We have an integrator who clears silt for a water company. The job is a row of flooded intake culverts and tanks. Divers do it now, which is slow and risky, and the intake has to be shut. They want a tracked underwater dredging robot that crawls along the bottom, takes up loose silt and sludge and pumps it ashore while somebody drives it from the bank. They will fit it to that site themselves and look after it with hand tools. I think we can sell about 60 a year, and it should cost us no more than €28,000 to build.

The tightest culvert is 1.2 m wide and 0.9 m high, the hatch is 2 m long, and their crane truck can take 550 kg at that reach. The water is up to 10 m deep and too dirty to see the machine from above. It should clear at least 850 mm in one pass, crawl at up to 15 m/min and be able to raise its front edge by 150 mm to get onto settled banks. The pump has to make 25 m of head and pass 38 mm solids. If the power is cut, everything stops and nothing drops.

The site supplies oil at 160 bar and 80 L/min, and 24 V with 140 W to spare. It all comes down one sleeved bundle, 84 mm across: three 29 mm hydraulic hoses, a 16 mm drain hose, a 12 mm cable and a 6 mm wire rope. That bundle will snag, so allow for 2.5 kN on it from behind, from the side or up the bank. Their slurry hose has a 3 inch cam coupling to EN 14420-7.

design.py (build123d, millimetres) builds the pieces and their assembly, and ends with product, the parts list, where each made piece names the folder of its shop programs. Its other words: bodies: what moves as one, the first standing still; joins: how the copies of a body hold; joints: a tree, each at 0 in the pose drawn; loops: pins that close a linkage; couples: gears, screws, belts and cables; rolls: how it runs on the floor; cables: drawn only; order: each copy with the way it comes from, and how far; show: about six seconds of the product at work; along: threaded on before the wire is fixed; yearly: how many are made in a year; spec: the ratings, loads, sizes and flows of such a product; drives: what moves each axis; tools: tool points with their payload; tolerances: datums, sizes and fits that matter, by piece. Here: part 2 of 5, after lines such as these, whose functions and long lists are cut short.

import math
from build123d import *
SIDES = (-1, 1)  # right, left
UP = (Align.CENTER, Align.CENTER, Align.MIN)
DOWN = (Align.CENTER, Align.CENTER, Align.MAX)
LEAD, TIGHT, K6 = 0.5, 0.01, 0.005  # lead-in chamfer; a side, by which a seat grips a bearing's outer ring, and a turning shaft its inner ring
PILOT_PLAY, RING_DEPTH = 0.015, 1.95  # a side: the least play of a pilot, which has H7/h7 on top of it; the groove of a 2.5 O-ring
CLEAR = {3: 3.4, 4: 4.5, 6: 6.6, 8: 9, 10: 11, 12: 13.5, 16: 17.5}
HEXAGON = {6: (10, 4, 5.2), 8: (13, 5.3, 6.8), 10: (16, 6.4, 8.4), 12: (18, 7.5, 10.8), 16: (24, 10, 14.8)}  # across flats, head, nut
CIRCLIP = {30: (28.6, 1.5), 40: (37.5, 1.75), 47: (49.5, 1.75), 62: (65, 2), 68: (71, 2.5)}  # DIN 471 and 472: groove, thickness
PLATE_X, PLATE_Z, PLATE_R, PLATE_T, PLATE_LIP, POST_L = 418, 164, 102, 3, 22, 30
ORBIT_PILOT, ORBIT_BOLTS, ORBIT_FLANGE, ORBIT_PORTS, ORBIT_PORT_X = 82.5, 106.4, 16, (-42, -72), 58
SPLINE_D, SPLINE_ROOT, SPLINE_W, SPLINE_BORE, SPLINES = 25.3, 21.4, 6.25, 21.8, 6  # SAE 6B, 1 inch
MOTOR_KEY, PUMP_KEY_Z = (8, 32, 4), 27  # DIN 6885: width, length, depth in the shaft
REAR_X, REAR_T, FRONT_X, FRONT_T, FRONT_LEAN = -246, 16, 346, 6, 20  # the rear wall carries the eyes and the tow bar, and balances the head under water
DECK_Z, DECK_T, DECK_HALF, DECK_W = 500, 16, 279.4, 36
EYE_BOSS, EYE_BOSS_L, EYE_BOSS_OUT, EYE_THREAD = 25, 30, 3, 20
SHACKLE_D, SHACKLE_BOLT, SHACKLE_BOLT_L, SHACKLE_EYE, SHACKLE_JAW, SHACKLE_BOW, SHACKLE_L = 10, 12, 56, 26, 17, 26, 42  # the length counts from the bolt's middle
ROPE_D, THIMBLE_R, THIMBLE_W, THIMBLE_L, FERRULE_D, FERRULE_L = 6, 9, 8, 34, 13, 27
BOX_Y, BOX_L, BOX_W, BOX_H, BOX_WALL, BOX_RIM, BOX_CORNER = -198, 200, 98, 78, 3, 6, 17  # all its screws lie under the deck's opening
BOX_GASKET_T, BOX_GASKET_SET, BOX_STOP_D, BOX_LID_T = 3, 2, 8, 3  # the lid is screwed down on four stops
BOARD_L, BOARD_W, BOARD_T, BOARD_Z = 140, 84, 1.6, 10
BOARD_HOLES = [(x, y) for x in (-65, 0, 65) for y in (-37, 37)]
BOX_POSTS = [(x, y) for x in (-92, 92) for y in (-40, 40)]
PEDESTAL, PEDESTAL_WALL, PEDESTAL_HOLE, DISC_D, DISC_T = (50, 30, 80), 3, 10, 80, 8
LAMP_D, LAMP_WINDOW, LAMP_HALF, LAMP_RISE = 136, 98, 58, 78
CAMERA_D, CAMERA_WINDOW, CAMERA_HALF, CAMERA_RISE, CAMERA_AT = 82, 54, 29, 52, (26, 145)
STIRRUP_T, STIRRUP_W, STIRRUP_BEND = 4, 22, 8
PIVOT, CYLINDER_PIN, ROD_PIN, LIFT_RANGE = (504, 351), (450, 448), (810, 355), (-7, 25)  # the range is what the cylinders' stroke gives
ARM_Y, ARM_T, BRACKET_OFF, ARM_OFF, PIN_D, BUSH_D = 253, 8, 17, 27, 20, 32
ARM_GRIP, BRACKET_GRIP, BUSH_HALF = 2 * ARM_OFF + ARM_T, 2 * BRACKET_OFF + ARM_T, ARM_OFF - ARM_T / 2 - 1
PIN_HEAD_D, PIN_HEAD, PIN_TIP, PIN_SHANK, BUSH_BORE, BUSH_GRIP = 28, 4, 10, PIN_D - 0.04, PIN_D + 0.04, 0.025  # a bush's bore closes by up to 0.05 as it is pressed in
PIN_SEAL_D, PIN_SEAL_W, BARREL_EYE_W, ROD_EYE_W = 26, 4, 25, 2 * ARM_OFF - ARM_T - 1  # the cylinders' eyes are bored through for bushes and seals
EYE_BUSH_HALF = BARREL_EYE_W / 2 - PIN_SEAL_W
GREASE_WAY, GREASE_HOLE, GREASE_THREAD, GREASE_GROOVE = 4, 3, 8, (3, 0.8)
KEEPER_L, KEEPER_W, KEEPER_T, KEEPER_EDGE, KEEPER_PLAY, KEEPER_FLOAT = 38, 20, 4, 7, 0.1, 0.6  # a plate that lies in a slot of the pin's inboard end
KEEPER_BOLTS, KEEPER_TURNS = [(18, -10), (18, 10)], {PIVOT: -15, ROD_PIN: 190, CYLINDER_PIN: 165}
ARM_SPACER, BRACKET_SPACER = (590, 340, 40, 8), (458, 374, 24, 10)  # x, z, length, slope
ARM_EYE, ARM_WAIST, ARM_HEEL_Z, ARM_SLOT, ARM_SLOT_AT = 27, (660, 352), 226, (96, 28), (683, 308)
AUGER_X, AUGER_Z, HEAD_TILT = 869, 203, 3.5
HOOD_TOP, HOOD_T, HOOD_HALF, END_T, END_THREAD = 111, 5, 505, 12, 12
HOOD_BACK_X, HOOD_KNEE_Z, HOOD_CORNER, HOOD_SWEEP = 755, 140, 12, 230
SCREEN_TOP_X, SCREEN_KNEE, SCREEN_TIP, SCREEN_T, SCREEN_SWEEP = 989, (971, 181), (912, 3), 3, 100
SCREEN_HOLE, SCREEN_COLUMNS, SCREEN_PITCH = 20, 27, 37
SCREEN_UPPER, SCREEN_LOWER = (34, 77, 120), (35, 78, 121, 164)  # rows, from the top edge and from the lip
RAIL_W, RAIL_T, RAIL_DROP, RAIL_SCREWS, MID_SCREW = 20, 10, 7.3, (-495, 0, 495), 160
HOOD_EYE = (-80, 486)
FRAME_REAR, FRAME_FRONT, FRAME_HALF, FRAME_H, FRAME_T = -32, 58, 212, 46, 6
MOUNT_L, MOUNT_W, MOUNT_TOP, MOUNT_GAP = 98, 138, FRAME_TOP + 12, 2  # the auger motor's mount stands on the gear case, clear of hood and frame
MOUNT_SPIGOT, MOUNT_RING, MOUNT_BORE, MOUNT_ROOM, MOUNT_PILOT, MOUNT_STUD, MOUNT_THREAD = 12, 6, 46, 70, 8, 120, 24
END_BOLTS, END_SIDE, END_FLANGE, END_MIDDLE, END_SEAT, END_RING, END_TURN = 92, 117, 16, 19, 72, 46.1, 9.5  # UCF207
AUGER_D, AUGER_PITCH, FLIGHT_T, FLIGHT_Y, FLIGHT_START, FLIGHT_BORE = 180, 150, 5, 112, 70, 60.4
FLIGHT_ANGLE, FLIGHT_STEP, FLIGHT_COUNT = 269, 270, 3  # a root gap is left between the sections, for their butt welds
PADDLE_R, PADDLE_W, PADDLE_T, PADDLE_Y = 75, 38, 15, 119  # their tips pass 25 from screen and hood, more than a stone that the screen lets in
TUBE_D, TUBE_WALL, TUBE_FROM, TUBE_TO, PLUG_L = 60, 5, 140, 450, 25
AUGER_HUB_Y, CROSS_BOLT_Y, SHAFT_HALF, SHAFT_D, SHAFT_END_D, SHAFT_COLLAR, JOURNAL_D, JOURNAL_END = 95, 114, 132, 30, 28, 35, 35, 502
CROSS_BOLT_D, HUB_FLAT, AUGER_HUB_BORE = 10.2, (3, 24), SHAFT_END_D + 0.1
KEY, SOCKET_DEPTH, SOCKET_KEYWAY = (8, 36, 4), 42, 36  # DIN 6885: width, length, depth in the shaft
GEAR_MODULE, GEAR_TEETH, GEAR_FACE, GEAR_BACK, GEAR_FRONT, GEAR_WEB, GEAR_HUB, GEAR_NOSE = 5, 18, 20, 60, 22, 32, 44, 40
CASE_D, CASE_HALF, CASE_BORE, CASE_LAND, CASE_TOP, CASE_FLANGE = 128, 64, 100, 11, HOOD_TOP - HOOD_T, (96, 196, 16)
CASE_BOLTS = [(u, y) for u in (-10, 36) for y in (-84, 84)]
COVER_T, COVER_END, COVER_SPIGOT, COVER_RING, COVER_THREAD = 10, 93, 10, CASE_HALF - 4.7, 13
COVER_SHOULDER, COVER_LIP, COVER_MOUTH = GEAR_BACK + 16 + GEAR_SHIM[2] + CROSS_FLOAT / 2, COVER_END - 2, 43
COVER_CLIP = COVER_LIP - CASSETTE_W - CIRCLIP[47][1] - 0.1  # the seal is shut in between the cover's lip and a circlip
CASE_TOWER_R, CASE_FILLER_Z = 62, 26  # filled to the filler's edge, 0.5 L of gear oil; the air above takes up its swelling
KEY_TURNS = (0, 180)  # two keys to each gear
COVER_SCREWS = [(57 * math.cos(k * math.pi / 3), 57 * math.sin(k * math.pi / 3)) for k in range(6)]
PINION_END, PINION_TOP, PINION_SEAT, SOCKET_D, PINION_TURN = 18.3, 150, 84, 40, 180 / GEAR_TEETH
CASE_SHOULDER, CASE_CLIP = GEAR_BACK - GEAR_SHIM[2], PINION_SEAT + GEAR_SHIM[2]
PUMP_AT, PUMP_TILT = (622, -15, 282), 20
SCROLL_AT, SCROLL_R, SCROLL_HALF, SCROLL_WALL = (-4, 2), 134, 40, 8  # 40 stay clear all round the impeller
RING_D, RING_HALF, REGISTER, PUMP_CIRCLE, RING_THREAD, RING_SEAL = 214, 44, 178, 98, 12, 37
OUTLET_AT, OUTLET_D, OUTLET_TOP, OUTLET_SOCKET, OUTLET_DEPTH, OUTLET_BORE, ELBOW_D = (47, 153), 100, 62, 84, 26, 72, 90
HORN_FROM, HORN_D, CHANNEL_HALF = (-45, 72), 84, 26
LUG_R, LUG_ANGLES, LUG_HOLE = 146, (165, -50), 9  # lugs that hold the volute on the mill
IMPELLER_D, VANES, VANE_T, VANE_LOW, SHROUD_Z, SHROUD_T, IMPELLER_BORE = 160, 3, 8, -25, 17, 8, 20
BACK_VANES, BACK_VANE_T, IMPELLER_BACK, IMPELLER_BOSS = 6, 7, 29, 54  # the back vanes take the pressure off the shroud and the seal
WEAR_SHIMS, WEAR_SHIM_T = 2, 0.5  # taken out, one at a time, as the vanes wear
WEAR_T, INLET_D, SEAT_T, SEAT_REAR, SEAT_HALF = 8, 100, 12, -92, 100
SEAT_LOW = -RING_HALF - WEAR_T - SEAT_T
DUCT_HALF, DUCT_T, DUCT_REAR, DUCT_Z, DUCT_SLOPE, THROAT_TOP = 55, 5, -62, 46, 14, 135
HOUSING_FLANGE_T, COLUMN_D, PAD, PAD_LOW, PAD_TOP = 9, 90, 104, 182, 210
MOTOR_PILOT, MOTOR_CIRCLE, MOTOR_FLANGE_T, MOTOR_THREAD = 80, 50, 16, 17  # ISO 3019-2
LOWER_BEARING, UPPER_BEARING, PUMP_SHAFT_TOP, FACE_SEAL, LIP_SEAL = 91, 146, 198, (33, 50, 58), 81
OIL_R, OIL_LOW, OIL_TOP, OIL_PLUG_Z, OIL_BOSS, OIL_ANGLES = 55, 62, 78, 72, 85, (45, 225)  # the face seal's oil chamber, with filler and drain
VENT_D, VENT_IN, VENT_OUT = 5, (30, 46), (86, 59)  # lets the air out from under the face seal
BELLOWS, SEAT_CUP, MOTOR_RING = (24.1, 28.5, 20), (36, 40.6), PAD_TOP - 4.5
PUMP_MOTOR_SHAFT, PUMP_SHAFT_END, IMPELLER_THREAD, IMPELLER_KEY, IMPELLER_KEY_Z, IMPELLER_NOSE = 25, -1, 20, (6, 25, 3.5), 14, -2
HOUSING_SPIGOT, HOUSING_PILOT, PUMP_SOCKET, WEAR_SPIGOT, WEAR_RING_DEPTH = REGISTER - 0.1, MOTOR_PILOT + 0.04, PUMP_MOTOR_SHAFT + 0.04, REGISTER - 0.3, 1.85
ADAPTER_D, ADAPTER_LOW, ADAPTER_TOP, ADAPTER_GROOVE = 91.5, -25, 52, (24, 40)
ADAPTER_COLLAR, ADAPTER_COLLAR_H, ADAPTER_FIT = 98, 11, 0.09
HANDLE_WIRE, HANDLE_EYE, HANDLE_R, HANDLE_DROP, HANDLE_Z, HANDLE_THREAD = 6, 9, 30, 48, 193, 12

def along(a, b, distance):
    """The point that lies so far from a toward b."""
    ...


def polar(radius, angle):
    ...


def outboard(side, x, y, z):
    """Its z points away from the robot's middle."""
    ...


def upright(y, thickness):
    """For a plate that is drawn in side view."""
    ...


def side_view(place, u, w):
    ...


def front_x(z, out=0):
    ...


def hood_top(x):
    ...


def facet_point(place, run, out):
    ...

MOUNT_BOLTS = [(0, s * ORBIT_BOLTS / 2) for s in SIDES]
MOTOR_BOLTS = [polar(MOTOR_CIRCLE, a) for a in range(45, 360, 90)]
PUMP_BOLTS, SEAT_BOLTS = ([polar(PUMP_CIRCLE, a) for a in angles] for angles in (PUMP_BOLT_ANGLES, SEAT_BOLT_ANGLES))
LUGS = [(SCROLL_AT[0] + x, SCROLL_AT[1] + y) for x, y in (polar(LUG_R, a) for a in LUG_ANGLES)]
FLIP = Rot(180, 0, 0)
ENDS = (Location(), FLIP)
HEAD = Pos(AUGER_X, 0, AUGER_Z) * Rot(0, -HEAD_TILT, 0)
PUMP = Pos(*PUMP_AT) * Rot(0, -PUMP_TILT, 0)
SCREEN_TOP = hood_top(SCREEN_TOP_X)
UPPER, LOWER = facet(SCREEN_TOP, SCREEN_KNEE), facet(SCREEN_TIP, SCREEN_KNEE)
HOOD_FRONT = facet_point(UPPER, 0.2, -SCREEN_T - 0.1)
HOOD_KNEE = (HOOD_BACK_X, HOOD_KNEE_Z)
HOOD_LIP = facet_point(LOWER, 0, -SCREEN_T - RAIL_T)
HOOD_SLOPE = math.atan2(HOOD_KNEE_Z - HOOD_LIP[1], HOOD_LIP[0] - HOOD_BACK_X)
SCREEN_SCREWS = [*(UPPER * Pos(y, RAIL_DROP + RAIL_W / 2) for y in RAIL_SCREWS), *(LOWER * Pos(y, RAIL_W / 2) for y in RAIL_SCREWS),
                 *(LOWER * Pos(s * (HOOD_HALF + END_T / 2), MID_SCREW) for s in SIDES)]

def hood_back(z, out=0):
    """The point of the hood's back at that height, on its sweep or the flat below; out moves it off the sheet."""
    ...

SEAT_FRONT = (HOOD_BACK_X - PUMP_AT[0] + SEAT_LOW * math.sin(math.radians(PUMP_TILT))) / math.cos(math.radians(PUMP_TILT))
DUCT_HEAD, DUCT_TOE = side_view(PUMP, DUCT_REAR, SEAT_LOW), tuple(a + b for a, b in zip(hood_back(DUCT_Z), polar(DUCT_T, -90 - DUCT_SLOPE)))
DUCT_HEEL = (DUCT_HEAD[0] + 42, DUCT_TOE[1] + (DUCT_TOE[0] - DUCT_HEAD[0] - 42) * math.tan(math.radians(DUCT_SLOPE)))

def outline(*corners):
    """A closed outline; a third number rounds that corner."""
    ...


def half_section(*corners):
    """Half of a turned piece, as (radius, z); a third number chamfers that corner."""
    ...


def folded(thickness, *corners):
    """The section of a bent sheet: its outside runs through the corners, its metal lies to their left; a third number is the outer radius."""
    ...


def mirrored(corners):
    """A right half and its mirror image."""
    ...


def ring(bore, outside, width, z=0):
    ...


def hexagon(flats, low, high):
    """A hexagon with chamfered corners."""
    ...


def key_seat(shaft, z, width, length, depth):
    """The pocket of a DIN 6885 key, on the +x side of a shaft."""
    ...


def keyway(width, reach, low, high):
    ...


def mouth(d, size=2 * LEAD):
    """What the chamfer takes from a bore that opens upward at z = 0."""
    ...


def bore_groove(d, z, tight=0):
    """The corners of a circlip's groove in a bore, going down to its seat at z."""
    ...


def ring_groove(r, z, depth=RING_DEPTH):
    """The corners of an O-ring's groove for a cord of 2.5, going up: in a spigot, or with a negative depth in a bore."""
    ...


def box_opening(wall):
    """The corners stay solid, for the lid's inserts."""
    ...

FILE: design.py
def make_box_gasket():
    with BuildPart() as gasket:
        with BuildSketch():
            RectangleRounded(BOX_L, BOX_W, 6)
            add(box_opening(BOX_RIM), mode=Mode.SUBTRACT)
            with Locations(*BOX_POSTS):
                Circle(BOX_STOP_D / 2 + 0.25, mode=Mode.SUBTRACT)
        extrude(amount=BOX_GASKET_T)
    return gasket.part


def make_box_lid():
    with BuildPart() as lid:
        with BuildSketch():
            RectangleRounded(BOX_L, BOX_W, 6)
            with Locations(*BOX_POSTS):
                Circle(CLEAR[3] / 2 + 0.3, mode=Mode.SUBTRACT)
        extrude(amount=BOX_LID_T)
    return lid.part


def make_driver_board():
    with BuildPart() as board:
        with BuildSketch():
            RectangleRounded(BOARD_L, BOARD_W, 2)
            with Locations(*BOARD_HOLES):
                Circle(1.6, mode=Mode.SUBTRACT)
        extrude(amount=BOARD_T)
    return board.part


def make_lamp_pedestal():
    w, h, length = PEDESTAL
    with BuildPart() as tube:
        with BuildSketch():
            RectangleRounded(w, h, 1.5 * PEDESTAL_WALL)
            RectangleRounded(w - 2 * PEDESTAL_WALL, h - 2 * PEDESTAL_WALL, PEDESTAL_WALL / 2, mode=Mode.SUBTRACT)
        extrude(amount=length / 2, both=True)
        with Locations(Pos(0, h / 2) * Rot(-90, 0, 0)):  # clears the stirrup's bolt
            Cylinder(PEDESTAL_HOLE / 2, PEDESTAL_WALL, align=DOWN, mode=Mode.SUBTRACT)
    return tube.part


def make_lamp_disc():
    with BuildPart() as disc:
        with BuildSketch():
            Circle(DISC_D / 2)
            Circle(4, mode=Mode.SUBTRACT)  # M8
        extrude(amount=DISC_T)
    return disc.part


def stirrup(half_line, rise):
    top = rise + STIRRUP_W / 2
    with BuildPart() as part:
        extrude(Plane.XZ * folded(STIRRUP_T, *mirrored([*half_line, (half_line[-1][0], top)][::-1])[::-1]), STIRRUP_W / 2, both=True)
        with BuildSketch(Plane.YZ):
            with Locations((0, rise)):
                Rectangle(STIRRUP_W + 2, STIRRUP_W, align=(Align.CENTER, Align.MIN))
                Circle(STIRRUP_W / 2, mode=Mode.SUBTRACT)
                Circle(CLEAR[6] / 2)
        extrude(amount=2 * LAMP_HALF, both=True, mode=Mode.SUBTRACT)
        Cylinder(CLEAR[8] / 2, STIRRUP_T, align=UP, mode=Mode.SUBTRACT)
    return part.part


def make_lamp_stirrup():
    return stirrup([(27, 0, STIRRUP_BEND), (LAMP_HALF + STIRRUP_T, 50, STIRRUP_BEND)], LAMP_RISE)


def make_camera_stirrup():
    return stirrup([(CAMERA_HALF + STIRRUP_T, 0, STIRRUP_BEND)], CAMERA_RISE)


# ---- lift ----
def keeper_holes(*pins):
    return [Pos(*pin, ARM_T) * Rot(0, 0, KEEPER_TURNS[pin]) * Pos(*at) for pin in pins for at in KEEPER_BOLTS]


def inner_plate(outer, *pins):
    with BuildPart() as plate:
        add(outer)
        with Locations(*keeper_holes(*pins)):
            Cylinder(3, ARM_T, align=DOWN, mode=Mode.SUBTRACT)  # M6
    return plate.part


def make_bracket_plate():
    foot = 2 * FRONT_T
    top, low = DECK_Z - 10, PIVOT[1] + 3
    with BuildPart() as plate:
        with BuildSketch():
            add(outline((front_x(top, foot), top), (front_x(low, foot), low), (PIVOT[0] - 8, PIVOT[1] - 23.5), (PIVOT[0] + 5, PIVOT[1] + 24.4), (428, 390, 12), (428, 424, 12),
                        (CYLINDER_PIN[0], CYLINDER_PIN[1] - 25), (CYLINDER_PIN[0] + 4, CYLINDER_PIN[1] + 24.6)))
            with Locations(PIVOT, CYLINDER_PIN):
                Circle(25.5)
            with Locations(PIVOT):
                Circle(BUSH_D / 2, mode=Mode.SUBTRACT)
            with Locations(CYLINDER_PIN):
                Circle(PIN_D / 2, mode=Mode.SUBTRACT)
        extrude(amount=ARM_T)
        chamfer([edge for edge in plate.edges() if edge.is_closed], LEAD)
    return plate.part


def make_inner_bracket_plate():
    return inner_plate(make_bracket_plate(), CYLINDER_PIN)


def hood_outline():
    return outline(hood_top(1000), hood_top(HOOD_BACK_X) + (HOOD_CORNER,), HOOD_KNEE + (HOOD_SWEEP,), HOOD_LIP)


def make_arm_plate():
    (px, pz), (rx, rz) = PIVOT, ROD_PIN
    with BuildPart() as plate:
        with BuildSketch():
            with BuildLine():
                crest = ThreePointArc((px + 6, pz + ARM_EYE - 1), ARM_WAIST, (rx - 6, rz + ARM_EYE - 1))
                Polyline(crest @ 1, (rx + ARM_EYE - 1, rz), (rx + ARM_EYE - 7, 305), (HOOD_BACK_X + 15, ARM_HEEL_Z - 5), (px - 10, pz - ARM_EYE + 2.5), crest @ 0)
            make_face()
            with Locations(PIVOT, ROD_PIN):
                Circle(ARM_EYE)
                Circle(PIN_D / 2, mode=Mode.SUBTRACT)
            with Locations(ARM_SLOT_AT):
                SlotOverall(*ARM_SLOT, rotation=-4, mode=Mode.SUBTRACT)
            add(hood_outline(), mode=Mode.SUBTRACT)
        extrude(amount=ARM_T)
        chamfer([edge for edge in plate.edges() if edge.is_closed], LEAD)
    return plate.part


def make_inner_arm_plate():
    return inner_plate(make_arm_plate(), PIVOT, ROD_PIN)


def make_arm_spacer():
    with BuildPart() as spacer:
        Box(ARM_SPACER[2], 2 * ARM_OFF - ARM_T, ARM_T)
    return spacer.part


def make_bracket_spacer():
    with BuildPart() as spacer:
        Box(BRACKET_SPACER[2], 2 * BRACKET_OFF - ARM_T, ARM_T)
    return spacer.part


def pin(grip):
    """A slip fit in its plates. The keeper stops it from turning and from coming out; grease goes in at the inboard end and leaves in the middle."""
    r, tip, floor = PIN_SHANK / 2, -grip - PIN_TIP, GREASE_HOLE - grip / 2
    with BuildPart() as part:
        revolve(half_section((0, PIN_HEAD), (PIN_HEAD_D / 2, PIN_HEAD, 1), (PIN_HEAD_D / 2, 0), (r, 0), (r, tip, 1.5),
                             (3, tip), (3, tip + GREASE_THREAD), (GREASE_WAY / 2, tip + GREASE_THREAD), (GREASE_WAY / 2, floor), (0, floor)), Axis.Z)  # M6
        with Locations(Pos(0, 0, -grip / 2) * Rot(-90, 0, 0)):  # square to the load, where the pin is least bent
            Cylinder(GREASE_HOLE / 2, PIN_D, align=UP, mode=Mode.SUBTRACT)
        with Locations((KEEPER_EDGE - KEEPER_PLAY, 0, -grip - KEEPER_T / 2)):
            Box(PIN_D, PIN_D, KEEPER_T + 2 * KEEPER_FLOAT, align=(Align.MIN, Align.CENTER, Align.CENTER), mode=Mode.SUBTRACT)
    return part.part


def make_arm_pin():
    return pin(ARM_GRIP)


def make_cylinder_pin():
    return pin(BRACKET_GRIP)


def make_pin_keeper():
    with BuildPart() as keeper:
        with BuildSketch():
            with Locations((KEEPER_EDGE + KEEPER_W / 2, 0)):
                RectangleRounded(KEEPER_W, KEEPER_L, 4)
            with Locations(*KEEPER_BOLTS):
                Circle(CLEAR[6] / 2, mode=Mode.SUBTRACT)
        extrude(amount=KEEPER_T)
    return keeper.part


def grease_groove():
    r, (width, depth) = BUSH_BORE / 2, GREASE_GROOVE
    return (r, width / 2), (r + depth, width / 2), (r + depth, -width / 2), (r, -width / 2)


def make_pivot_bush():
    """With a seal's seat in each end."""
    seat, floor = PIN_SEAL_D / 2, BUSH_HALF - PIN_SEAL_W
    half = [(BUSH_D / 2 + BUSH_GRIP, BUSH_HALF, LEAD), (seat, BUSH_HALF, LEAD), (seat, floor), (BUSH_BORE / 2, floor, LEAD)]
    with BuildPart() as bush:
        revolve(half_section(*half, *grease_groove(), *[(r, -z, *c) for r, z, *c in half[::-1]]), Axis.Z)
    return bush.part


def make_eye_bush():
    """One in a barrel's eye, two in a rod end."""
    half = [(PIN_SEAL_D / 2 + BUSH_GRIP, EYE_BUSH_HALF, LEAD), (BUSH_BORE / 2, EYE_BUSH_HALF, LEAD)]
    with BuildPart() as bush:
        revolve(half_section(*half, *grease_groove(), *[(r, -z, *c) for r, z, *c in half[::-1]]), Axis.Z)
    return bush.part


# ---- hood ----
def make_hood():
    wedge = HOOD_SLOPE - math.atan2(SCREEN_KNEE[1] - SCREEN_TIP[1], SCREEN_TIP[0] - SCREEN_KNEE[0]) + math.pi
    end = along(HOOD_LIP, HOOD_KNEE, HOOD_T / abs(math.tan(wedge)) + 0.1)
    with BuildPart() as hood:
        extrude(Plane.XZ * folded(HOOD_T, hood_top(HOOD_FRONT[0] - 0.8), hood_top(HOOD_BACK_X) + (HOOD_CORNER,), HOOD_KNEE + (HOOD_SWEEP,), end), HOOD_HALF, both=True)
        with BuildSketch(Plane(HEAD).offset(HOOD_TOP)):
            RectangleRounded(MOUNT_L + 2 * MOUNT_GAP, MOUNT_W + 2 * MOUNT_GAP, 5 + MOUNT_GAP)
            with Locations(*CASE_BOLTS):
                Circle(CLEAR[10] / 2)
            with Locations(*[(HOOD_EYE[0], s * HOOD_EYE[1]) for s in SIDES]):
                Circle(EYE_BOSS / 2)
        extrude(amount=-HOOD_T, mode=Mode.SUBTRACT)
        sill = DUCT_Z + 4  # the suction's throat lies under the gear case, where the paddles throw the spoil
        throat = outline(hood_back(sill, -20), *(hood_back(z, 20) for z in (sill, (sill + THROAT_TOP) / 2, THROAT_TOP)), hood_back(THROAT_TOP, -20))
        extrude(Plane.XZ.offset(-PUMP_AT[1]) * throat, DUCT_HALF - 2, both=True, mode=Mode.SUBTRACT)
    return hood.part


def end_bolts():
    return [(AUGER_X + u, AUGER_Z + w) for u, w in (polar(END_BOLTS / math.sqrt(2), 45 - END_TURN + 90 * k) for k in range(4))]


END_SCREW = upright(0, END_T).inverse() * LOWER * Pos(0, MID_SCREW, -SCREEN_T)


def make_end_plate():
    knee = facet_point(UPPER, math.dist(SCREEN_TOP, SCREEN_KNEE) - 0.3, -SCREEN_T)
    with BuildPart() as plate:
        with BuildSketch():
            add(outline(facet_point(UPPER, 0.2, -SCREEN_T), hood_top(HOOD_BACK_X) + (HOOD_CORNER,), HOOD_KNEE + (HOOD_SWEEP,), HOOD_LIP, facet_point(LOWER, 0, -SCREEN_T), knee + (SCREEN_SWEEP,)))
            with Locations(*end_bolts()):
                Circle(CLEAR[12] / 2, mode=Mode.SUBTRACT)
        extrude(amount=END_T)
        with Locations(END_SCREW):
            Cylinder(3, END_THREAD, align=DOWN, mode=Mode.SUBTRACT)  # M6
    return plate.part


def make_screen_rail():
    with BuildPart() as rail:
        Box(2 * HOOD_HALF, RAIL_W, RAIL_T, align=DOWN)
        with Locations(*[(y, 0) for y in RAIL_SCREWS]):
            Cylinder(3, RAIL_T, align=DOWN, mode=Mode.SUBTRACT)  # M6
    return rail.part


def make_screen():
    with BuildPart() as screen:
        extrude(Plane.XZ * folded(SCREEN_T, SCREEN_TIP, SCREEN_KNEE + (SCREEN_SWEEP + SCREEN_T,), SCREEN_TOP), HOOD_HALF + END_T, both=True)
        for place, rows in ((UPPER, SCREEN_UPPER), (LOWER, SCREEN_LOWER)):
            with BuildSketch(Plane(place)):
                with Locations(*[(0, row) for row in rows]), GridLocations(SCREEN_PITCH, 0, SCREEN_COLUMNS, 1):
                    Rectangle(SCREEN_HOLE, SCREEN_HOLE)
            extrude(amount=-SCREEN_T, mode=Mode.SUBTRACT)
        with Locations(*SCREEN_SCREWS):
            Cylinder(CLEAR[6] / 2, SCREEN_T, align=DOWN, mode=Mode.SUBTRACT)
    return screen.part


def frame_bar(length):
    with BuildPart() as bar:
        with BuildSketch():
            add(outline(*mirrored([(length / 2, 0), (length / 2, FRAME_H)])))
        extrude(amount=FRAME_T)
    return bar.part


FRAME_STUB_L = FRAME_HALF - MOUNT_W / 2 - MOUNT_GAP


def make_frame_bar():
    return frame_bar(2 * FRAME_HALF)


def make_frame_stub():
    """The frame's rear bar, on either side of the motor's mount."""
    return frame_bar(FRAME_STUB_L)


def make_frame_end():
    with BuildPart() as end:
        with BuildSketch():
            add(outline(*mirrored([((FRAME_FRONT - FRAME_REAR) / 2 - FRAME_T, 0), ((FRAME_FRONT - FRAME_REAR) / 2 - FRAME_T, FRAME_H)])))
        extrude(amount=FRAME_T)
    return end.part


def make_motor_mount():
    """Its spigot sits in the bore of the pinion's bearing and its other end takes the motor's pilot, so that the two shafts are in line."""
    spigot, pilot, low = 31 - PILOT_PLAY, ORBIT_PILOT / 2 + PILOT_PLAY, CASE_TOP - MOUNT_SPIGOT
    with BuildPart() as mount:
        with BuildSketch(Plane.XY.offset(CASE_TOP)):
            RectangleRounded(MOUNT_L, MOUNT_W, 5)
            with Locations(*MOUNT_BOLTS):
                Circle(CLEAR[12] / 2, mode=Mode.SUBTRACT)
        extrude(amount=MOUNT_TOP - CASE_TOP)
        revolve(half_section((0, low), (spigot, low, 1), *ring_groove(spigot, CASE_TOP - MOUNT_RING), (spigot, CASE_TOP), (0, CASE_TOP)), Axis.Z)
        revolve(half_section((0, low), (MOUNT_BORE / 2, low), (MOUNT_BORE / 2, CASE_TOP + 10), (MOUNT_ROOM / 2, CASE_TOP + 10), (MOUNT_ROOM / 2, MOUNT_TOP - MOUNT_PILOT), (pilot, MOUNT_TOP - MOUNT_PILOT),
                             (pilot, MOUNT_TOP - RING_DEPTH, 0.3), (pilot + 3.3, MOUNT_TOP - RING_DEPTH), (pilot + 3.3, MOUNT_TOP), (0, MOUNT_TOP)), Axis.Z, mode=Mode.SUBTRACT)  # with a rebate for the motor's O-ring
    return mount.part


def make_camera_plate():
    with BuildPart() as plate:
        with BuildSketch():
            with Locations(((FRAME_FRONT + FRAME_REAR) / 2 - CAMERA_AT[0], 0)):
                RectangleRounded(FRAME_FRONT - FRAME_REAR - FRAME_T, 70, 3)
            Circle(4, mode=Mode.SUBTRACT)  # M8
        extrude(amount=DISC_T)
    return plate.part


def make_pump_seat():
    with BuildPart() as seat:
        with BuildSketch():
            add(outline((SEAT_REAR, -SEAT_HALF, 25), (SEAT_FRONT, -SEAT_HALF), (SEAT_FRONT, SEAT_HALF), (SEAT_REAR, SEAT_HALF, 25)))
            Circle(INLET_D / 2, mode=Mode.SUBTRACT)
            with Locations(*SEAT_BOLTS):
                Circle(CLEAR[8] / 2, mode=Mode.SUBTRACT)
        extrude(amount=SEAT_T)
    return seat.part


def make_duct_side():
    heel, toe = DUCT_HEEL, along(DUCT_TOE, DUCT_HEEL, -40)
    with BuildPart() as side:
        with BuildSketch():
            add(outline(side_view(PUMP, DUCT_REAR - 6, SEAT_LOW), (heel[0] - 4, heel[1] - 6, 20), (toe[0], toe[1] - 6), side_view(PUMP, SEAT_FRONT + 20, SEAT_LOW)))
            add(hood_outline(), mode=Mode.SUBTRACT)
        extrude(amount=DUCT_T)
    return side.part


def make_duct_floor():
    with BuildPart() as floor:
        extrude(Plane.XZ * folded(DUCT_T, along(DUCT_HEAD, DUCT_HEEL, 0.3), DUCT_HEEL + (14,), along(DUCT_TOE, DUCT_HEEL, 0.1)), DUCT_HALF, both=True)
    return floor.part


# ---- auger and gearbox ----
def make_auger_tube():
    return ring(TUBE_D - 2 * TUBE_WALL, TUBE_D, TUBE_TO - TUBE_FROM)


def make_auger_hub():
    plug, bore = TUBE_D / 2 - TUBE_WALL - 0.15, AUGER_HUB_BORE / 2
    with BuildPart() as hub:
        revolve(half_section((bore, AUGER_HUB_Y, 1), (TUBE_D / 2, AUGER_HUB_Y, 1), (TUBE_D / 2, TUBE_FROM), (plug, TUBE_FROM), (plug, TUBE_FROM + PLUG_L, 1), (bore, TUBE_FROM + PLUG_L)), Axis.Z)
        with Locations(Pos(0, 0, CROSS_BOLT_Y) * Rot(0, 90, 0)):
            Cylinder(CROSS_BOLT_D / 2, TUBE_D, mode=Mode.SUBTRACT)
        with Locations(*[(s * TUBE_D / 2, 0, CROSS_BOLT_Y) for s in SIDES]):  # flats for the bolt's head and nut
            Box(2 * HUB_FLAT[0], TUBE_D, HUB_FLAT[1], mode=Mode.SUBTRACT)
    return hub.part


def make_auger_journal():
    plug, r = TUBE_D / 2 - TUBE_WALL - 0.15, JOURNAL_D / 2 - 0.01
    with BuildPart() as journal:
        revolve(half_section((0, TUBE_TO - PLUG_L), (plug, TUBE_TO - PLUG_L, 1), (plug, TUBE_TO), (TUBE_D / 2, TUBE_TO), (TUBE_D / 2, TUBE_TO + 9, 1), (r, TUBE_TO + 9), (r, JOURNAL_END, 1), (0, JOURNAL_END)), Axis.Z)
    return journal.part


def flight_skin(side, *radii):
    """Points on one face of a flight, as (radius, z): the sheet is steeper, and so deeper along the axis, toward the bore."""
    return [(r, side * FLIGHT_T / 2 * math.hypot(1, AUGER_PITCH / (2 * math.pi * r))) for r in radii]


def helical(section, hand, angle):
    with BuildPart() as part:
        sweep(Plane.XZ * section, Helix(AUGER_PITCH, AUGER_PITCH * angle / 360, (TUBE_D + AUGER_D) / 4, lefthand=hand < 0), is_frenet=True)
    return part.part


FLIGHT_RADII = (FLIGHT_BORE / 2, 42, 60, AUGER_D / 2)


def flight(hand):
    """One of three pressed sections. The auger turns like a wheel that rolls ahead, so the left-handed flights are on the right."""
    return helical(outline(*flight_skin(-1, *FLIGHT_RADII), *flight_skin(1, *FLIGHT_RADII)[::-1]), hand, FLIGHT_ANGLE)


def make_auger_paddle():
    """With a fillet of 6 on both faces, it bears the motor's stall."""
    with BuildPart() as paddle:
        Box(PADDLE_R - TUBE_D / 2, PADDLE_W, PADDLE_T)
    return paddle.part


def make_right_hand_flight():
    return flight(1)


def make_left_hand_flight():
    return flight(-1)


CASE_TOWER = [(0, 0), (CASE_TOWER_R, 0), (CASE_TOWER_R, 62, 8), (44, 72, 6), (44, CASE_TOP - 1), (0, CASE_TOP - 1)]
CASE_ROOM, CASE_NECK = [(0, 0), (50, 0), (52, 10), (52, 50), (48, 54), (0, 54)], 54


def case_outside():
    """Parted through both axes, with draft on the flange."""
    wide, long, thick = CASE_FLANGE
    flange = lambda u, more: Plane.YZ.offset(u) * outline(*mirrored([(long / 2 + more, CASE_TOP - thick - more, 3), (long / 2 + more, CASE_TOP)]))
    with BuildPart(mode=Mode.PRIVATE) as part:
        Cylinder(CASE_D / 2, 2 * CASE_HALF, rotation=(90, 0, 0))
        revolve(Plane.XZ * outline(*CASE_TOWER), Axis.Z)
        loft([flange(-wide / 2, 0), flange(0, 1.2), flange(wide / 2, 0)], ruled=True)
        fillet(part.edges(Select.NEW), 3)
    return part.part


def case_room():
    half = CASE_HALF - CASE_LAND
    return [Solid.revolve(outline((0, -half), (CASE_BORE / 2 + 1, -half, 3), (CASE_BORE / 2 + 1, half, 3), (0, half)), 360, Axis.Y), Solid.revolve(half_section(*CASE_ROOM), 360, Axis.Z)]


def make_gear_case():
    with BuildPart() as case:
        add(case_outside())
        add(case_room(), mode=Mode.SUBTRACT)
        Cylinder(CASE_BORE / 2, 2 * CASE_HALF, rotation=(90, 0, 0), mode=Mode.SUBTRACT)
        revolve(half_section((0, 50), (0, CASE_TOP), (31, CASE_TOP), *bore_groove(62, CASE_CLIP), (31, CASE_SHOULDER), (CASE_NECK / 2, CASE_SHOULDER), (CASE_NECK / 2, 50)), Axis.Z, mode=Mode.SUBTRACT)
        add([Pos(0, 0, CASE_TOP) * mouth(62), *(outboard(s, 0, CASE_HALF, 0) * mouth(CASE_BORE) for s in SIDES)], mode=Mode.SUBTRACT)
        with Locations(*[(u, y, CASE_TOP) for u, y in CASE_BOLTS]):
            Cylinder(5, CASE_FLANGE[2] + 2, align=DOWN, mode=Mode.SUBTRACT)  # M10
        with Locations(*[(u, y, CASE_TOP) for u, y in MOUNT_BOLTS]):
            Cylinder(6, MOUNT_THREAD, align=DOWN, mode=Mode.SUBTRACT)  # M12
        with Locations(*[outboard(s, 0, CASE_HALF, 0) for s in SIDES]), Locations(*COVER_SCREWS):
            Cylinder(3, COVER_THREAD, align=DOWN, mode=Mode.SUBTRACT)  # M6
        with Locations(*CASE_PLUGS):
            Cylinder(6, 20, align=DOWN, mode=Mode.SUBTRACT)  # M12 x 1.5
    return case.part


CASE_PLUGS = [FLIP * Pos(0, 0, CASE_D / 2 + 1), Pos(CASE_TOWER_R + 1, 0, CASE_FILLER_Z) * Rot(0, 90, 0)]  # drain and filler; both are reached with the screen off


def make_case_cover():
    spigot, face, seat = CASE_BORE / 2 - PILOT_PLAY, CASE_HALF, 47 / 2
    with BuildPart() as cover:
        revolve(half_section((31 - TIGHT, face - COVER_SPIGOT, LEAD), (spigot, face - COVER_SPIGOT, 1), *ring_groove(spigot, COVER_RING), (spigot, face),
                             (CASE_D / 2, face), (CASE_D / 2, face + COVER_T, 1), (39, face + COVER_T), (39, COVER_END, 2), (COVER_MOUTH / 2, COVER_END, LEAD), (COVER_MOUTH / 2, COVER_LIP),
                             (seat, COVER_LIP), *bore_groove(47, COVER_CLIP), (seat, COVER_SHOULDER, LEAD), (31 - TIGHT, COVER_SHOULDER)), Axis.Z)
        with Locations((0, 0, face)), Locations(*COVER_SCREWS):
            Cylinder(CLEAR[6] / 2, COVER_T, align=UP, mode=Mode.SUBTRACT)
    return cover.part


GEAR_KEY = (GEAR_BACK + GEAR_FRONT) / 2


CROSS_STEP = GEAR_BACK + 17


def make_cross_shaft():
    """The bearings and the gear pass over the thinner ends, where the seals sit."""
    r, end, collar = SHAFT_D / 2 + K6, SHAFT_END_D / 2, SHAFT_COLLAR / 2
    with BuildPart() as shaft:
        revolve(half_section((0, -SHAFT_HALF), (end, -SHAFT_HALF, 1), (end, -CROSS_STEP), (r, -CROSS_STEP, LEAD), (r, -GEAR_FRONT), (collar, -GEAR_FRONT),
                             (collar, GEAR_BACK), (r, GEAR_BACK), (r, CROSS_STEP, LEAD), (end, CROSS_STEP), (end, SHAFT_HALF, 1), (0, SHAFT_HALF)), Axis.Z)
        add([Rot(0, 0, turn) * key_seat(SHAFT_D, -GEAR_KEY, *KEY) for turn in KEY_TURNS], mode=Mode.SUBTRACT)
        with Locations(*[Pos(0, 0, s * CROSS_BOLT_Y) * Rot(0, 90, 0) for s in SIDES]):
            Cylinder(CROSS_BOLT_D / 2, SHAFT_D, mode=Mode.SUBTRACT)
    return shaft.part


def shaft_groove(d, z):
    """The corners of a circlip's groove in a bearing's seat, going up from z."""
    groove, t = CIRCLIP[d]
    return (d / 2 + K6, z), (groove / 2, z), (groove / 2, z + t + 0.1), (d / 2 + K6, z + t + 0.1)


def spline_slots():
    """The corners of the socket's six slots; between them the outline runs inside the bore."""
    half, floor, root = SPLINE_W / 2 + 0.05, SPLINE_D / 2 + 0.1, SPLINE_BORE / 2 - 1
    return [tuple(Vector(x, y).rotate(Axis.Z, 360 * k / SPLINES))[:2] for k in range(SPLINES) for x, y in ((root, -half), (floor, -half), (floor, half), (root, half))]

def make_pinion_shaft():
    r, end, bore = SHAFT_D / 2 + K6, PINION_END, SPLINE_BORE / 2
    with BuildPart() as shaft:
        revolve(half_section((0, end), (r, end, LEAD), *shaft_groove(SHAFT_D, GEAR_FRONT - 1.6), (r, PINION_SEAT), (SOCKET_D / 2, PINION_SEAT), (SOCKET_D / 2, PINION_TOP, 1.5),
                             (bore, PINION_TOP, LEAD), (bore, PINION_TOP - SOCKET_DEPTH), (0, PINION_TOP - SOCKET_DEPTH)), Axis.Z)
        add([Rot(0, 0, turn) * key_seat(SHAFT_D, GEAR_KEY, *KEY) for turn in KEY_TURNS], mode=Mode.SUBTRACT)
        extrude(Pos(0, 0, PINION_TOP) * outline(*spline_slots()), -SOCKET_KEYWAY, mode=Mode.SUBTRACT)
    return shaft.part


# ---- pump ----
def scroll(radius, half, corner):
    """The volute's ring, off centre so that the channel widens toward the outlet."""
    with BuildPart(mode=Mode.PRIVATE) as part:
        revolve(Plane.XZ * outline((0, -half), (radius - 2, -half, corner), (radius, 0), (radius - 2, half, corner), (0, half)), Axis.Z)
    return Pos(*SCROLL_AT) * part.part


def horn(d):
    """The discharge, from the ring to the elbow."""
    way = Vector(*OUTLET_AT) - Vector(*HORN_FROM)
    return Solid.make_cylinder(d / 2, way.length, Plane(HORN_FROM, z_dir=way))


def elbow(d, top, draft=1):
    r = d / 2
    with BuildPart(mode=Mode.PRIVATE) as part:
        revolve(Plane.XZ * outline((0, -r), (r + draft - 1, -r, 0.8 * r), (r + draft, 0), (r, top), (0, top)), Axis.Z)
    return Pos(*OUTLET_AT) * part.part


def volute_outside(stock=0):
    half = [(0, RING_HALF + stock), (RING_D / 2, RING_HALF + stock), (RING_D / 2, SCROLL_HALF + 2), (RING_D / 2 + 4, SCROLL_HALF - 2)]
    with BuildPart(mode=Mode.PRIVATE) as part:
        add([scroll(SCROLL_R, SCROLL_HALF, 20), horn(HORN_D)])
        add(elbow(ELBOW_D, OUTLET_TOP + stock, 1.2))
        fillet(part.edges(Select.NEW), 3)
        with Locations(OUTLET_AT):  # the outlet's sleeve stands proud of the elbow
            Cone(OUTLET_D / 2 + 1.2, OUTLET_D / 2, OUTLET_TOP + stock, align=UP)
        revolve(half_section(*half, (RING_D / 2 + 5, 0), *[(r, -z) for r, z in half[::-1]]), Axis.Z)
        with BuildSketch():
            with Locations(SCROLL_AT), Locations(*[Rot(0, 0, a) * Pos(LUG_R - 15, 0) for a in LUG_ANGLES]):
                SlotCenterToCenter(30, 22)
        extrude(amount=6, both=True, taper=3)
        fillet(part.edges(Select.NEW), 2.5)
    return part.part


def volute_room():
    """The discharge keeps to the channel's height where it passes under the bolts."""
    with BuildPart(mode=Mode.PRIVATE) as passage:
        add(horn(HORN_D - 2 * SCROLL_WALL))
        with Locations(*[(0, 0, s * (CHANNEL_HALF + 9)) for s in SIDES]):
            Cylinder(RING_D / 2 + 2, 20, mode=Mode.SUBTRACT)
    return [scroll(SCROLL_R - SCROLL_WALL, CHANNEL_HALF, 14), passage.part, elbow(OUTLET_BORE, OUTLET_TOP + 30, 1.5)]


def make_volute():
    with BuildPart() as volute:
        add(volute_outside())
        add(volute_room(), mode=Mode.SUBTRACT)
        Cylinder(REGISTER / 2, 2 * RING_HALF, mode=Mode.SUBTRACT)
        with Locations(*LUGS):
            Cylinder(LUG_HOLE / 2, 14, mode=Mode.SUBTRACT)
        with Locations((*OUTLET_AT, OUTLET_TOP)):
            Cylinder(OUTLET_SOCKET / 2, OUTLET_DEPTH, align=DOWN, mode=Mode.SUBTRACT)
        add([Pos(*OUTLET_AT, OUTLET_TOP) * mouth(OUTLET_SOCKET), *(end * Pos(0, 0, RING_HALF) * mouth(REGISTER) for end in ENDS)], mode=Mode.SUBTRACT)
        with Locations(*[(*at, RING_HALF) for at in PUMP_BOLTS], *[Pos(*at, -RING_HALF) * FLIP for at in SEAT_BOLTS]):
            Cylinder(4, RING_THREAD, align=DOWN, mode=Mode.SUBTRACT)  # M8
    return volute.part


def make_wear_plate():
    low, spigot = -RING_HALF - WEAR_T, WEAR_SPIGOT / 2
    with BuildPart() as plate:
        revolve(half_section((INLET_D / 2, low), (RING_D / 2, low, 1), (RING_D / 2, -RING_HALF), (spigot, -RING_HALF), *ring_groove(spigot, -RING_SEAL, WEAR_RING_DEPTH), (spigot, VANE_LOW - 1, 1), (INLET_D / 2, VANE_LOW - 1, 5)), Axis.Z)
        with Locations(*[(*at, low) for at in SEAT_BOLTS]):
            Cylinder(CLEAR[8] / 2, WEAR_T, align=UP, mode=Mode.SUBTRACT)
    return plate.part


def make_wear_shim():
    with BuildPart() as shim:
        with BuildSketch():
            Circle(RING_D / 2)
            Circle(REGISTER / 2 + 0.5, mode=Mode.SUBTRACT)
            with Locations(*PUMP_BOLTS):
                Circle(CLEAR[8] / 2, mode=Mode.SUBTRACT)
        extrude(amount=WEAR_SHIM_T)
    return shim.part


def impeller_blank(stock=0):
    back, rim, top = SHROUD_Z + SHROUD_T, IMPELLER_D / 2 + stock, IMPELLER_BACK + stock
    with BuildPart(mode=Mode.PRIVATE) as part:
        revolve(half_section((0, IMPELLER_NOSE - stock), (18, IMPELLER_NOSE - stock), (21, SHROUD_Z - 6), (27, SHROUD_Z), (rim + 5, SHROUD_Z), (rim + 5, back), (0, back)), Axis.Z)
        for k in range(VANES):  # swept back; the impeller turns clockwise, seen from the motor
            path = Edge.make_three_point_arc(*(polar(r, a + 360 * k / VANES) for r, a in ((42, 0), (58, 40), (IMPELLER_D / 2 - 6, 76))))
            with BuildSketch(Plane.XY.offset(SHROUD_Z + 1)):
                SlotArc(path, VANE_T + 1.5)
            extrude(amount=VANE_LOW - stock - SHROUD_Z - 1, taper=1.5)
        fillet([edge for edge in part.edges().filter_by(Plane.XY).filter_by_position(Axis.Z, SHROUD_Z - 0.01, SHROUD_Z + 0.01) if not edge.is_closed], 3)
        with BuildSketch(Plane.XY.offset(back)):
            Circle(IMPELLER_BOSS / 2)
            with PolarLocations(0, BACK_VANES, start_angle=30):
                Rectangle(rim + 4, BACK_VANE_T, align=(Align.MIN, Align.CENTER))
        extrude(amount=top - back, taper=3)
        revolve(half_section((0, VANE_LOW - 5), (rim - 0.4 * stock, VANE_LOW - 5), (rim + 0.2 * stock, back), (rim, top), (0, top)), Axis.Z, mode=Mode.INTERSECT)
    return part.part


def make_impeller():
    with BuildPart() as impeller:
        add(impeller_blank())
        Cylinder(IMPELLER_BORE / 2 + 0.01, 80, mode=Mode.SUBTRACT)
        add(keyway(IMPELLER_KEY[0], IMPELLER_BORE / 2 + 2.8, IMPELLER_NOSE, IMPELLER_BACK), mode=Mode.SUBTRACT)
    return impeller.part


HOUSING_LOW, HOUSING_SEAT = IMPELLER_BACK + 1, RING_HALF + WEAR_SHIMS * WEAR_SHIM_T
HOUSING_FACE = HOUSING_SEAT + HOUSING_FLANGE_T
HOUSING_SKIN = [(0, HOUSING_FACE), (86, HOUSING_FACE), (86, 68, 6), (70, 70, 4), (67, 82, 6), (54, 85, 6), (COLUMN_D / 2, 96, 12), (COLUMN_D / 2, PAD_LOW - 4, 6), (PAD / 2 - 1, PAD_LOW + 2), (0, PAD_LOW + 2)]
SEAL_CHAMBER = [(30, FACE_SEAL[1]), (36, HOUSING_LOW)]  # it widens toward the impeller, so that sand runs out
HOUSING_PLUGS = [Pos(0, 0, OIL_PLUG_Z) * Rot(0, 0, a) * Pos(OIL_BOSS, 0) * Rot(0, 90, 0) for a in OIL_ANGLES]
VENT = Location(Plane((VENT_OUT[0], 0, VENT_OUT[1]), x_dir=(0, 1, 0), z_dir=(VENT_OUT[0] - VENT_IN[0], 0, VENT_OUT[1] - VENT_IN[1])))


def oil_chamber():
    return Solid.revolve(Plane.XZ * outline((0, OIL_LOW), (OIL_R, OIL_LOW, 5), (OIL_R, OIL_TOP, 5), (0, OIL_TOP)), 360, Axis.Z)


def oil_bosses():
    return [plug * Solid.revolve(half_section((0, -30), (11, -30), (11, -0.5), (0, 0)), 360, Axis.Z) for plug in HOUSING_PLUGS]


def handle_place(side):
    return Pos(0, side * PAD / 2, HANDLE_Z) * Rot(-90 * side, 0, 0) * Rot(0, 0, 90 + 90 * side)


def motor_pad():
    """Its underside slopes for the pattern to draw."""
    with BuildPart(mode=Mode.PRIVATE) as pad:
        with BuildSketch(Plane.XY.offset(PAD_TOP)):
            RectangleRounded(PAD, PAD, 8)
        extrude(amount=PAD_LOW - PAD_TOP - 3)
        revolve(half_section((0, PAD_LOW - 2), (75, PAD_LOW + 2), (75, PAD_TOP), (0, PAD_TOP)), Axis.Z, mode=Mode.INTERSECT)
    return pad.part


def make_bearing_housing():
    low, spigot, pilot = HOUSING_LOW, HOUSING_SPIGOT / 2, HOUSING_PILOT / 2
    with BuildPart() as housing:
        revolve(half_section((0, low), (spigot, low, 1), *ring_groove(spigot, RING_SEAL), (spigot, HOUSING_SEAT), (RING_D / 2, HOUSING_SEAT), (RING_D / 2, HOUSING_FACE), (0, HOUSING_FACE)), Axis.Z)
        revolve(Plane.XZ * outline(*HOUSING_SKIN), Axis.Z)
        add([motor_pad(), *oil_bosses()])
        revolve(half_section((0, low), (0, PAD_TOP), (pilot, PAD_TOP), *ring_groove(pilot, MOTOR_RING, -1.95)[::-1], (pilot, PAD_TOP - 10), (34, PAD_TOP - 10, 1), *bore_groove(68, UPPER_BEARING + 15), (34, UPPER_BEARING),
                             (31.5, UPPER_BEARING), (31.5, LOWER_BEARING + 19), (31 - TIGHT, LOWER_BEARING + 18), (31 - TIGHT, LOWER_BEARING - 2), (20, LOWER_BEARING - 2, LEAD), (20, LIP_SEAL), (17.5, LIP_SEAL), (17.5, FACE_SEAL[2]),
                             (20, FACE_SEAL[2]), (20, FACE_SEAL[1], 1), *SEAL_CHAMBER), Axis.Z, mode=Mode.SUBTRACT)
        add([Pos(0, 0, PAD_TOP) * mouth(2 * pilot), oil_chamber()], mode=Mode.SUBTRACT)
        with Locations(*[(*at, HOUSING_SEAT) for at in PUMP_BOLTS]):
            Cylinder(CLEAR[8] / 2, HOUSING_FLANGE_T, align=UP, mode=Mode.SUBTRACT)
        with Locations(*[(x, y, PAD_TOP) for x, y in MOTOR_BOLTS]):
            Cylinder(4, MOTOR_THREAD, align=DOWN, mode=Mode.SUBTRACT)  # M8
        with Locations(*[handle_place(s) for s in SIDES]):
            Cylinder(4, HANDLE_THREAD, align=DOWN, mode=Mode.SUBTRACT)  # M8
        with Locations(*HOUSING_PLUGS):
            Cylinder(6, OIL_BOSS - OIL_R + 5, align=DOWN, mode=Mode.SUBTRACT)  # M12 x 1.5
        with Locations(VENT * Pos(0, 0, 2)):
            Cylinder(VENT_D / 2, math.dist(VENT_IN, VENT_OUT) + 3, align=DOWN, mode=Mode.SUBTRACT)
    return housing.part


def make_pump_shaft():
    """Each seat is a step thicker than the last: impeller, seals, lower bearing, upper bearing."""
    r, bore, lower, upper = IMPELLER_BORE / 2, PUMP_SOCKET / 2, 15 + K6, 20 + K6
    with BuildPart() as shaft:
        revolve(half_section((0, PUMP_SHAFT_END + IMPELLER_THREAD), (4, PUMP_SHAFT_END + IMPELLER_THREAD), (4, PUMP_SHAFT_END), (r, PUMP_SHAFT_END, LEAD), (r, IMPELLER_BACK), (12.5, IMPELLER_BACK, LEAD),
                             (12.5, LOWER_BEARING - 1), (lower, LOWER_BEARING - 1, LEAD), (lower, LOWER_BEARING + 16), (18, LOWER_BEARING + 16), (18, UPPER_BEARING - 6), (23, UPPER_BEARING - 6), (23, UPPER_BEARING),
                             (upper, UPPER_BEARING), *shaft_groove(40, UPPER_BEARING + 15), (upper, PUMP_SHAFT_TOP, 1), (bore, PUMP_SHAFT_TOP, LEAD), (bore, PUMP_SHAFT_TOP - SOCKET_DEPTH), (0, PUMP_SHAFT_TOP - SOCKET_DEPTH)), Axis.Z)
        add([key_seat(IMPELLER_BORE, IMPELLER_KEY_Z, *IMPELLER_KEY), keyway(MOTOR_KEY[0], PUMP_MOTOR_SHAFT / 2 + 3.3, PUMP_SHAFT_TOP - SOCKET_KEYWAY, PUMP_SHAFT_TOP)], mode=Mode.SUBTRACT)
    return shaft.part


def make_outlet_adapter():
    """The male half of the cam coupling; z = 0 on the volute's outlet."""
    spigot, r, (low, high) = (OUTLET_SOCKET + ADAPTER_FIT) / 2, ADAPTER_D / 2, ADAPTER_GROOVE
    with BuildPart() as adapter:
        revolve(half_section((OUTLET_BORE / 2, ADAPTER_LOW), (spigot, ADAPTER_LOW, 1), (spigot, 0), (ADAPTER_COLLAR / 2, 0, LEAD), (ADAPTER_COLLAR / 2, ADAPTER_COLLAR_H, 1), (r, ADAPTER_COLLAR_H),
                             (r, low), (41, low + 4), (41, high - 4), (r, high), (r, ADAPTER_TOP, 1.5), (OUTLET_BORE / 2, ADAPTER_TOP)), Axis.Z)
    return adapter.part


def handle_path():
    """A pear-shaped ring: its eye lies round the origin and its ends meet at the bottom."""
    slant = math.degrees(math.asin((HANDLE_R - HANDLE_EYE) / HANDLE_DROP))
    low = lambda angle: Vector(0, -HANDLE_DROP) + Vector(*polar(HANDLE_R, angle))
    eye = lambda angle: Vector(*polar(HANDLE_EYE, angle))
    return [ThreePointArc(low(-89), low(-45), low(slant)), Line(low(slant), eye(slant)), ThreePointArc(eye(slant), eye(90), eye(180 - slant)),
            Line(eye(180 - slant), low(180 - slant)), ThreePointArc(low(180 - slant), low(225), low(269))]


def make_pump_handle():  # its ends are butt-welded; the gap is drawn open
    path = Wire([edge for part in handle_path() for edge in part.edges()])
    with BuildPart() as handle:
        with BuildSketch(Plane(path @ 0, z_dir=path % 0)):
            Circle(HANDLE_WIRE / 2)
        sweep(path=path)
    return handle.part


# ---- bought parts ----
def shank(d, length):
    return half_section((0, 0), (d / 2, 0), (d / 2, -length, 0.6), (0, -length))


def make_bolt(d, length):
    with BuildPart() as bolt:
        add(hexagon(HEXAGON[d][0], 0, HEXAGON[d][1]))
        revolve(shank(d, length), Axis.Z)
    return bolt.part


def make_cap_screw(d, length):
    head, key = {4: (7, 3), 6: (10, 5), 8: (13, 6), 10: (16, 8)}[d]
    with BuildPart() as screw:
        revolve([shank(d, length), half_section((0, 0), (head / 2, 0), (head / 2, d, d / 10), (0, d))], Axis.Z)
        with BuildSketch(Plane.XY.offset(d)):
            RegularPolygon(key / 2, 6, major_radius=False)
        extrude(amount=-0.55 * d, mode=Mode.SUBTRACT)
    return screw.part


def make_pan_screw(d, length):
    head, high = {3: (5.6, 2.4), 6: (12, 4.6)}[d]
    with BuildPart() as screw:
        revolve([shank(d, length), Plane.XZ * outline((0, 0), (head / 2, 0), (head / 2, high, high / 2), (0, high))], Axis.Z)
        with Locations((0, 0, high)), PolarLocations(0, 2, angular_range=180):
            Box(d, d / 6, high / 2, align=DOWN, mode=Mode.SUBTRACT)
    return screw.part


def make_screw_plug(d, length):
    with BuildPart() as plug:
        revolve(shank(d, length), Axis.Z)
        with BuildSketch():
            RegularPolygon(d / 4, 6, major_radius=False)
        extrude(amount=-0.4 * d, mode=Mode.SUBTRACT)
    return plug.part


def make_nut(d, flats=None, height=None):
    with BuildPart() as nut:
        add(hexagon(flats or HEXAGON[d][0], 0, height or HEXAGON[d][2]))
        Cylinder(d / 2, 3 * d, mode=Mode.SUBTRACT)
    return nut.part


def make_lock_nut(d):
    flats, _, high = HEXAGON[d]
    with BuildPart() as nut:
        add(make_nut(d))
        revolve(half_section((d / 2, high), (0.47 * flats, high), (0.4 * flats, high + 0.3 * d), (d / 2, high + 0.3 * d)), Axis.Z)
    return nut.part


def make_rod(d, length):
    with BuildPart() as rod:
        Cylinder(d / 2, length, align=DOWN)
    return rod.part


def make_post():
    with BuildPart() as post:
        add(hexagon(12, 0, POST_L))
        revolve(shank(6, 8), Axis.Z)
        with Locations((0, 0, POST_L)):
            Cylinder(3, 14, align=DOWN, mode=Mode.SUBTRACT)
    return post.part


def make_eye_bolt(d, length):
    """The form of DIN 580."""
    with BuildPart() as bolt:
        revolve([shank(d, length), half_section((0, 0), (1.25 * d, 0), (1.25 * d, d / 3), (0.29 * d, 0.75 * d), (0, 0.75 * d))], Axis.Z)
        with Locations(Location((0, 0, 2.25 * d), (90, 0, 0))):
            Torus(1.75 * d, d / 2)
    return bolt.part


SHACKLE_HALF = SHACKLE_JAW / 2 + SHACKLE_D + 1
THIMBLE_X = SHACKLE_L - SHACKLE_BOW / 2 + math.sqrt(SHACKLE_BOW**2 - THIMBLE_W**2) / 2 + THIMBLE_R  # its edges lie on the bow


def make_shackle():
    """Its bolt lies on z, and its bow toward +x."""
    leg, r, throat = (SHACKLE_JAW / 2 + SHACKLE_HALF) / 2, (SHACKLE_BOW + SHACKLE_D) / 2, 8
    centre = (SHACKLE_L - SHACKLE_BOW / 2, 0)
    knee = centre[0] - math.sqrt((r + throat) ** 2 - (leg + throat) ** 2)
    x, z = along(centre, (knee, leg + throat), r)
    with BuildPart() as shackle:
        with BuildLine(Plane.XZ):
            ThreePointArc((x, -z), (centre[0] + r, 0), (x, z))
            for s in SIDES:
                Line((0, s * leg), (knee, s * leg))
                TangentArc((knee, s * leg), (x, s * z), tangent=(1, 0))
        with BuildSketch(Plane.YZ), Locations((0, leg)):
            Circle(SHACKLE_D / 2)
        sweep()
        with Locations(*[(0, 0, s * leg) for s in SIDES]):
            Cylinder(SHACKLE_EYE / 2, SHACKLE_HALF - SHACKLE_JAW / 2)
        Cylinder(SHACKLE_BOLT / 2 + 0.25, 2 * SHACKLE_HALF, mode=Mode.SUBTRACT)
    return shackle.part


def make_rope_terminal():
    """The rope's eye round its thimble, and the pressed ferrule; the rope leaves along +x."""
    r, half = THIMBLE_R + 1 + ROPE_D / 2, ROPE_D / 2 + 0.1
    slant = math.degrees(math.atan2(half, THIMBLE_L) + math.acos(r / math.hypot(THIMBLE_L, half)))
    with BuildPart() as terminal:
        with BuildLine() as path:
            Line((THIMBLE_L, half), polar(r, slant))
            ThreePointArc(polar(r, slant), (-r, 0), polar(r, -slant))
            Line(polar(r, -slant), (THIMBLE_L, -half))
        with BuildSketch(Plane(path.wire() @ 0, z_dir=path.wire() % 0)):
            Circle(ROPE_D / 2)
        sweep()
        revolve(Rot(0, 0, 70) * half_section((THIMBLE_R, -THIMBLE_W / 2), (r - 1, -THIMBLE_W / 2), (r - 1, THIMBLE_W / 2), (THIMBLE_R, THIMBLE_W / 2)), Axis.Z, 220)
        with Locations(Pos(THIMBLE_L - 1, 0) * Rot(0, 90, 0)):
            Cylinder(FERRULE_D / 2, FERRULE_L + 1, align=UP)
    return terminal.part


def make_grease_nipple():
    """DIN 71412 C; its head points to +x."""
    with BuildPart() as body:
        add(Rot(0, 0, 30) * hexagon(9, 0, 12.5))
        revolve(shank(6, 5.5), Axis.Z)
        revolve(Pos(0, 0, 8) * Rot(0, 90, 0) * half_section((0, 0), (2.45, 0), (2.45, 7.3), (3.25, 8.3), (3.25, 9.4), (1.6, 12), (0, 12)), Axis((0, 0, 8), (1, 0, 0)))
        Cylinder(1.25, 16, mode=Mode.SUBTRACT)
    return body.part
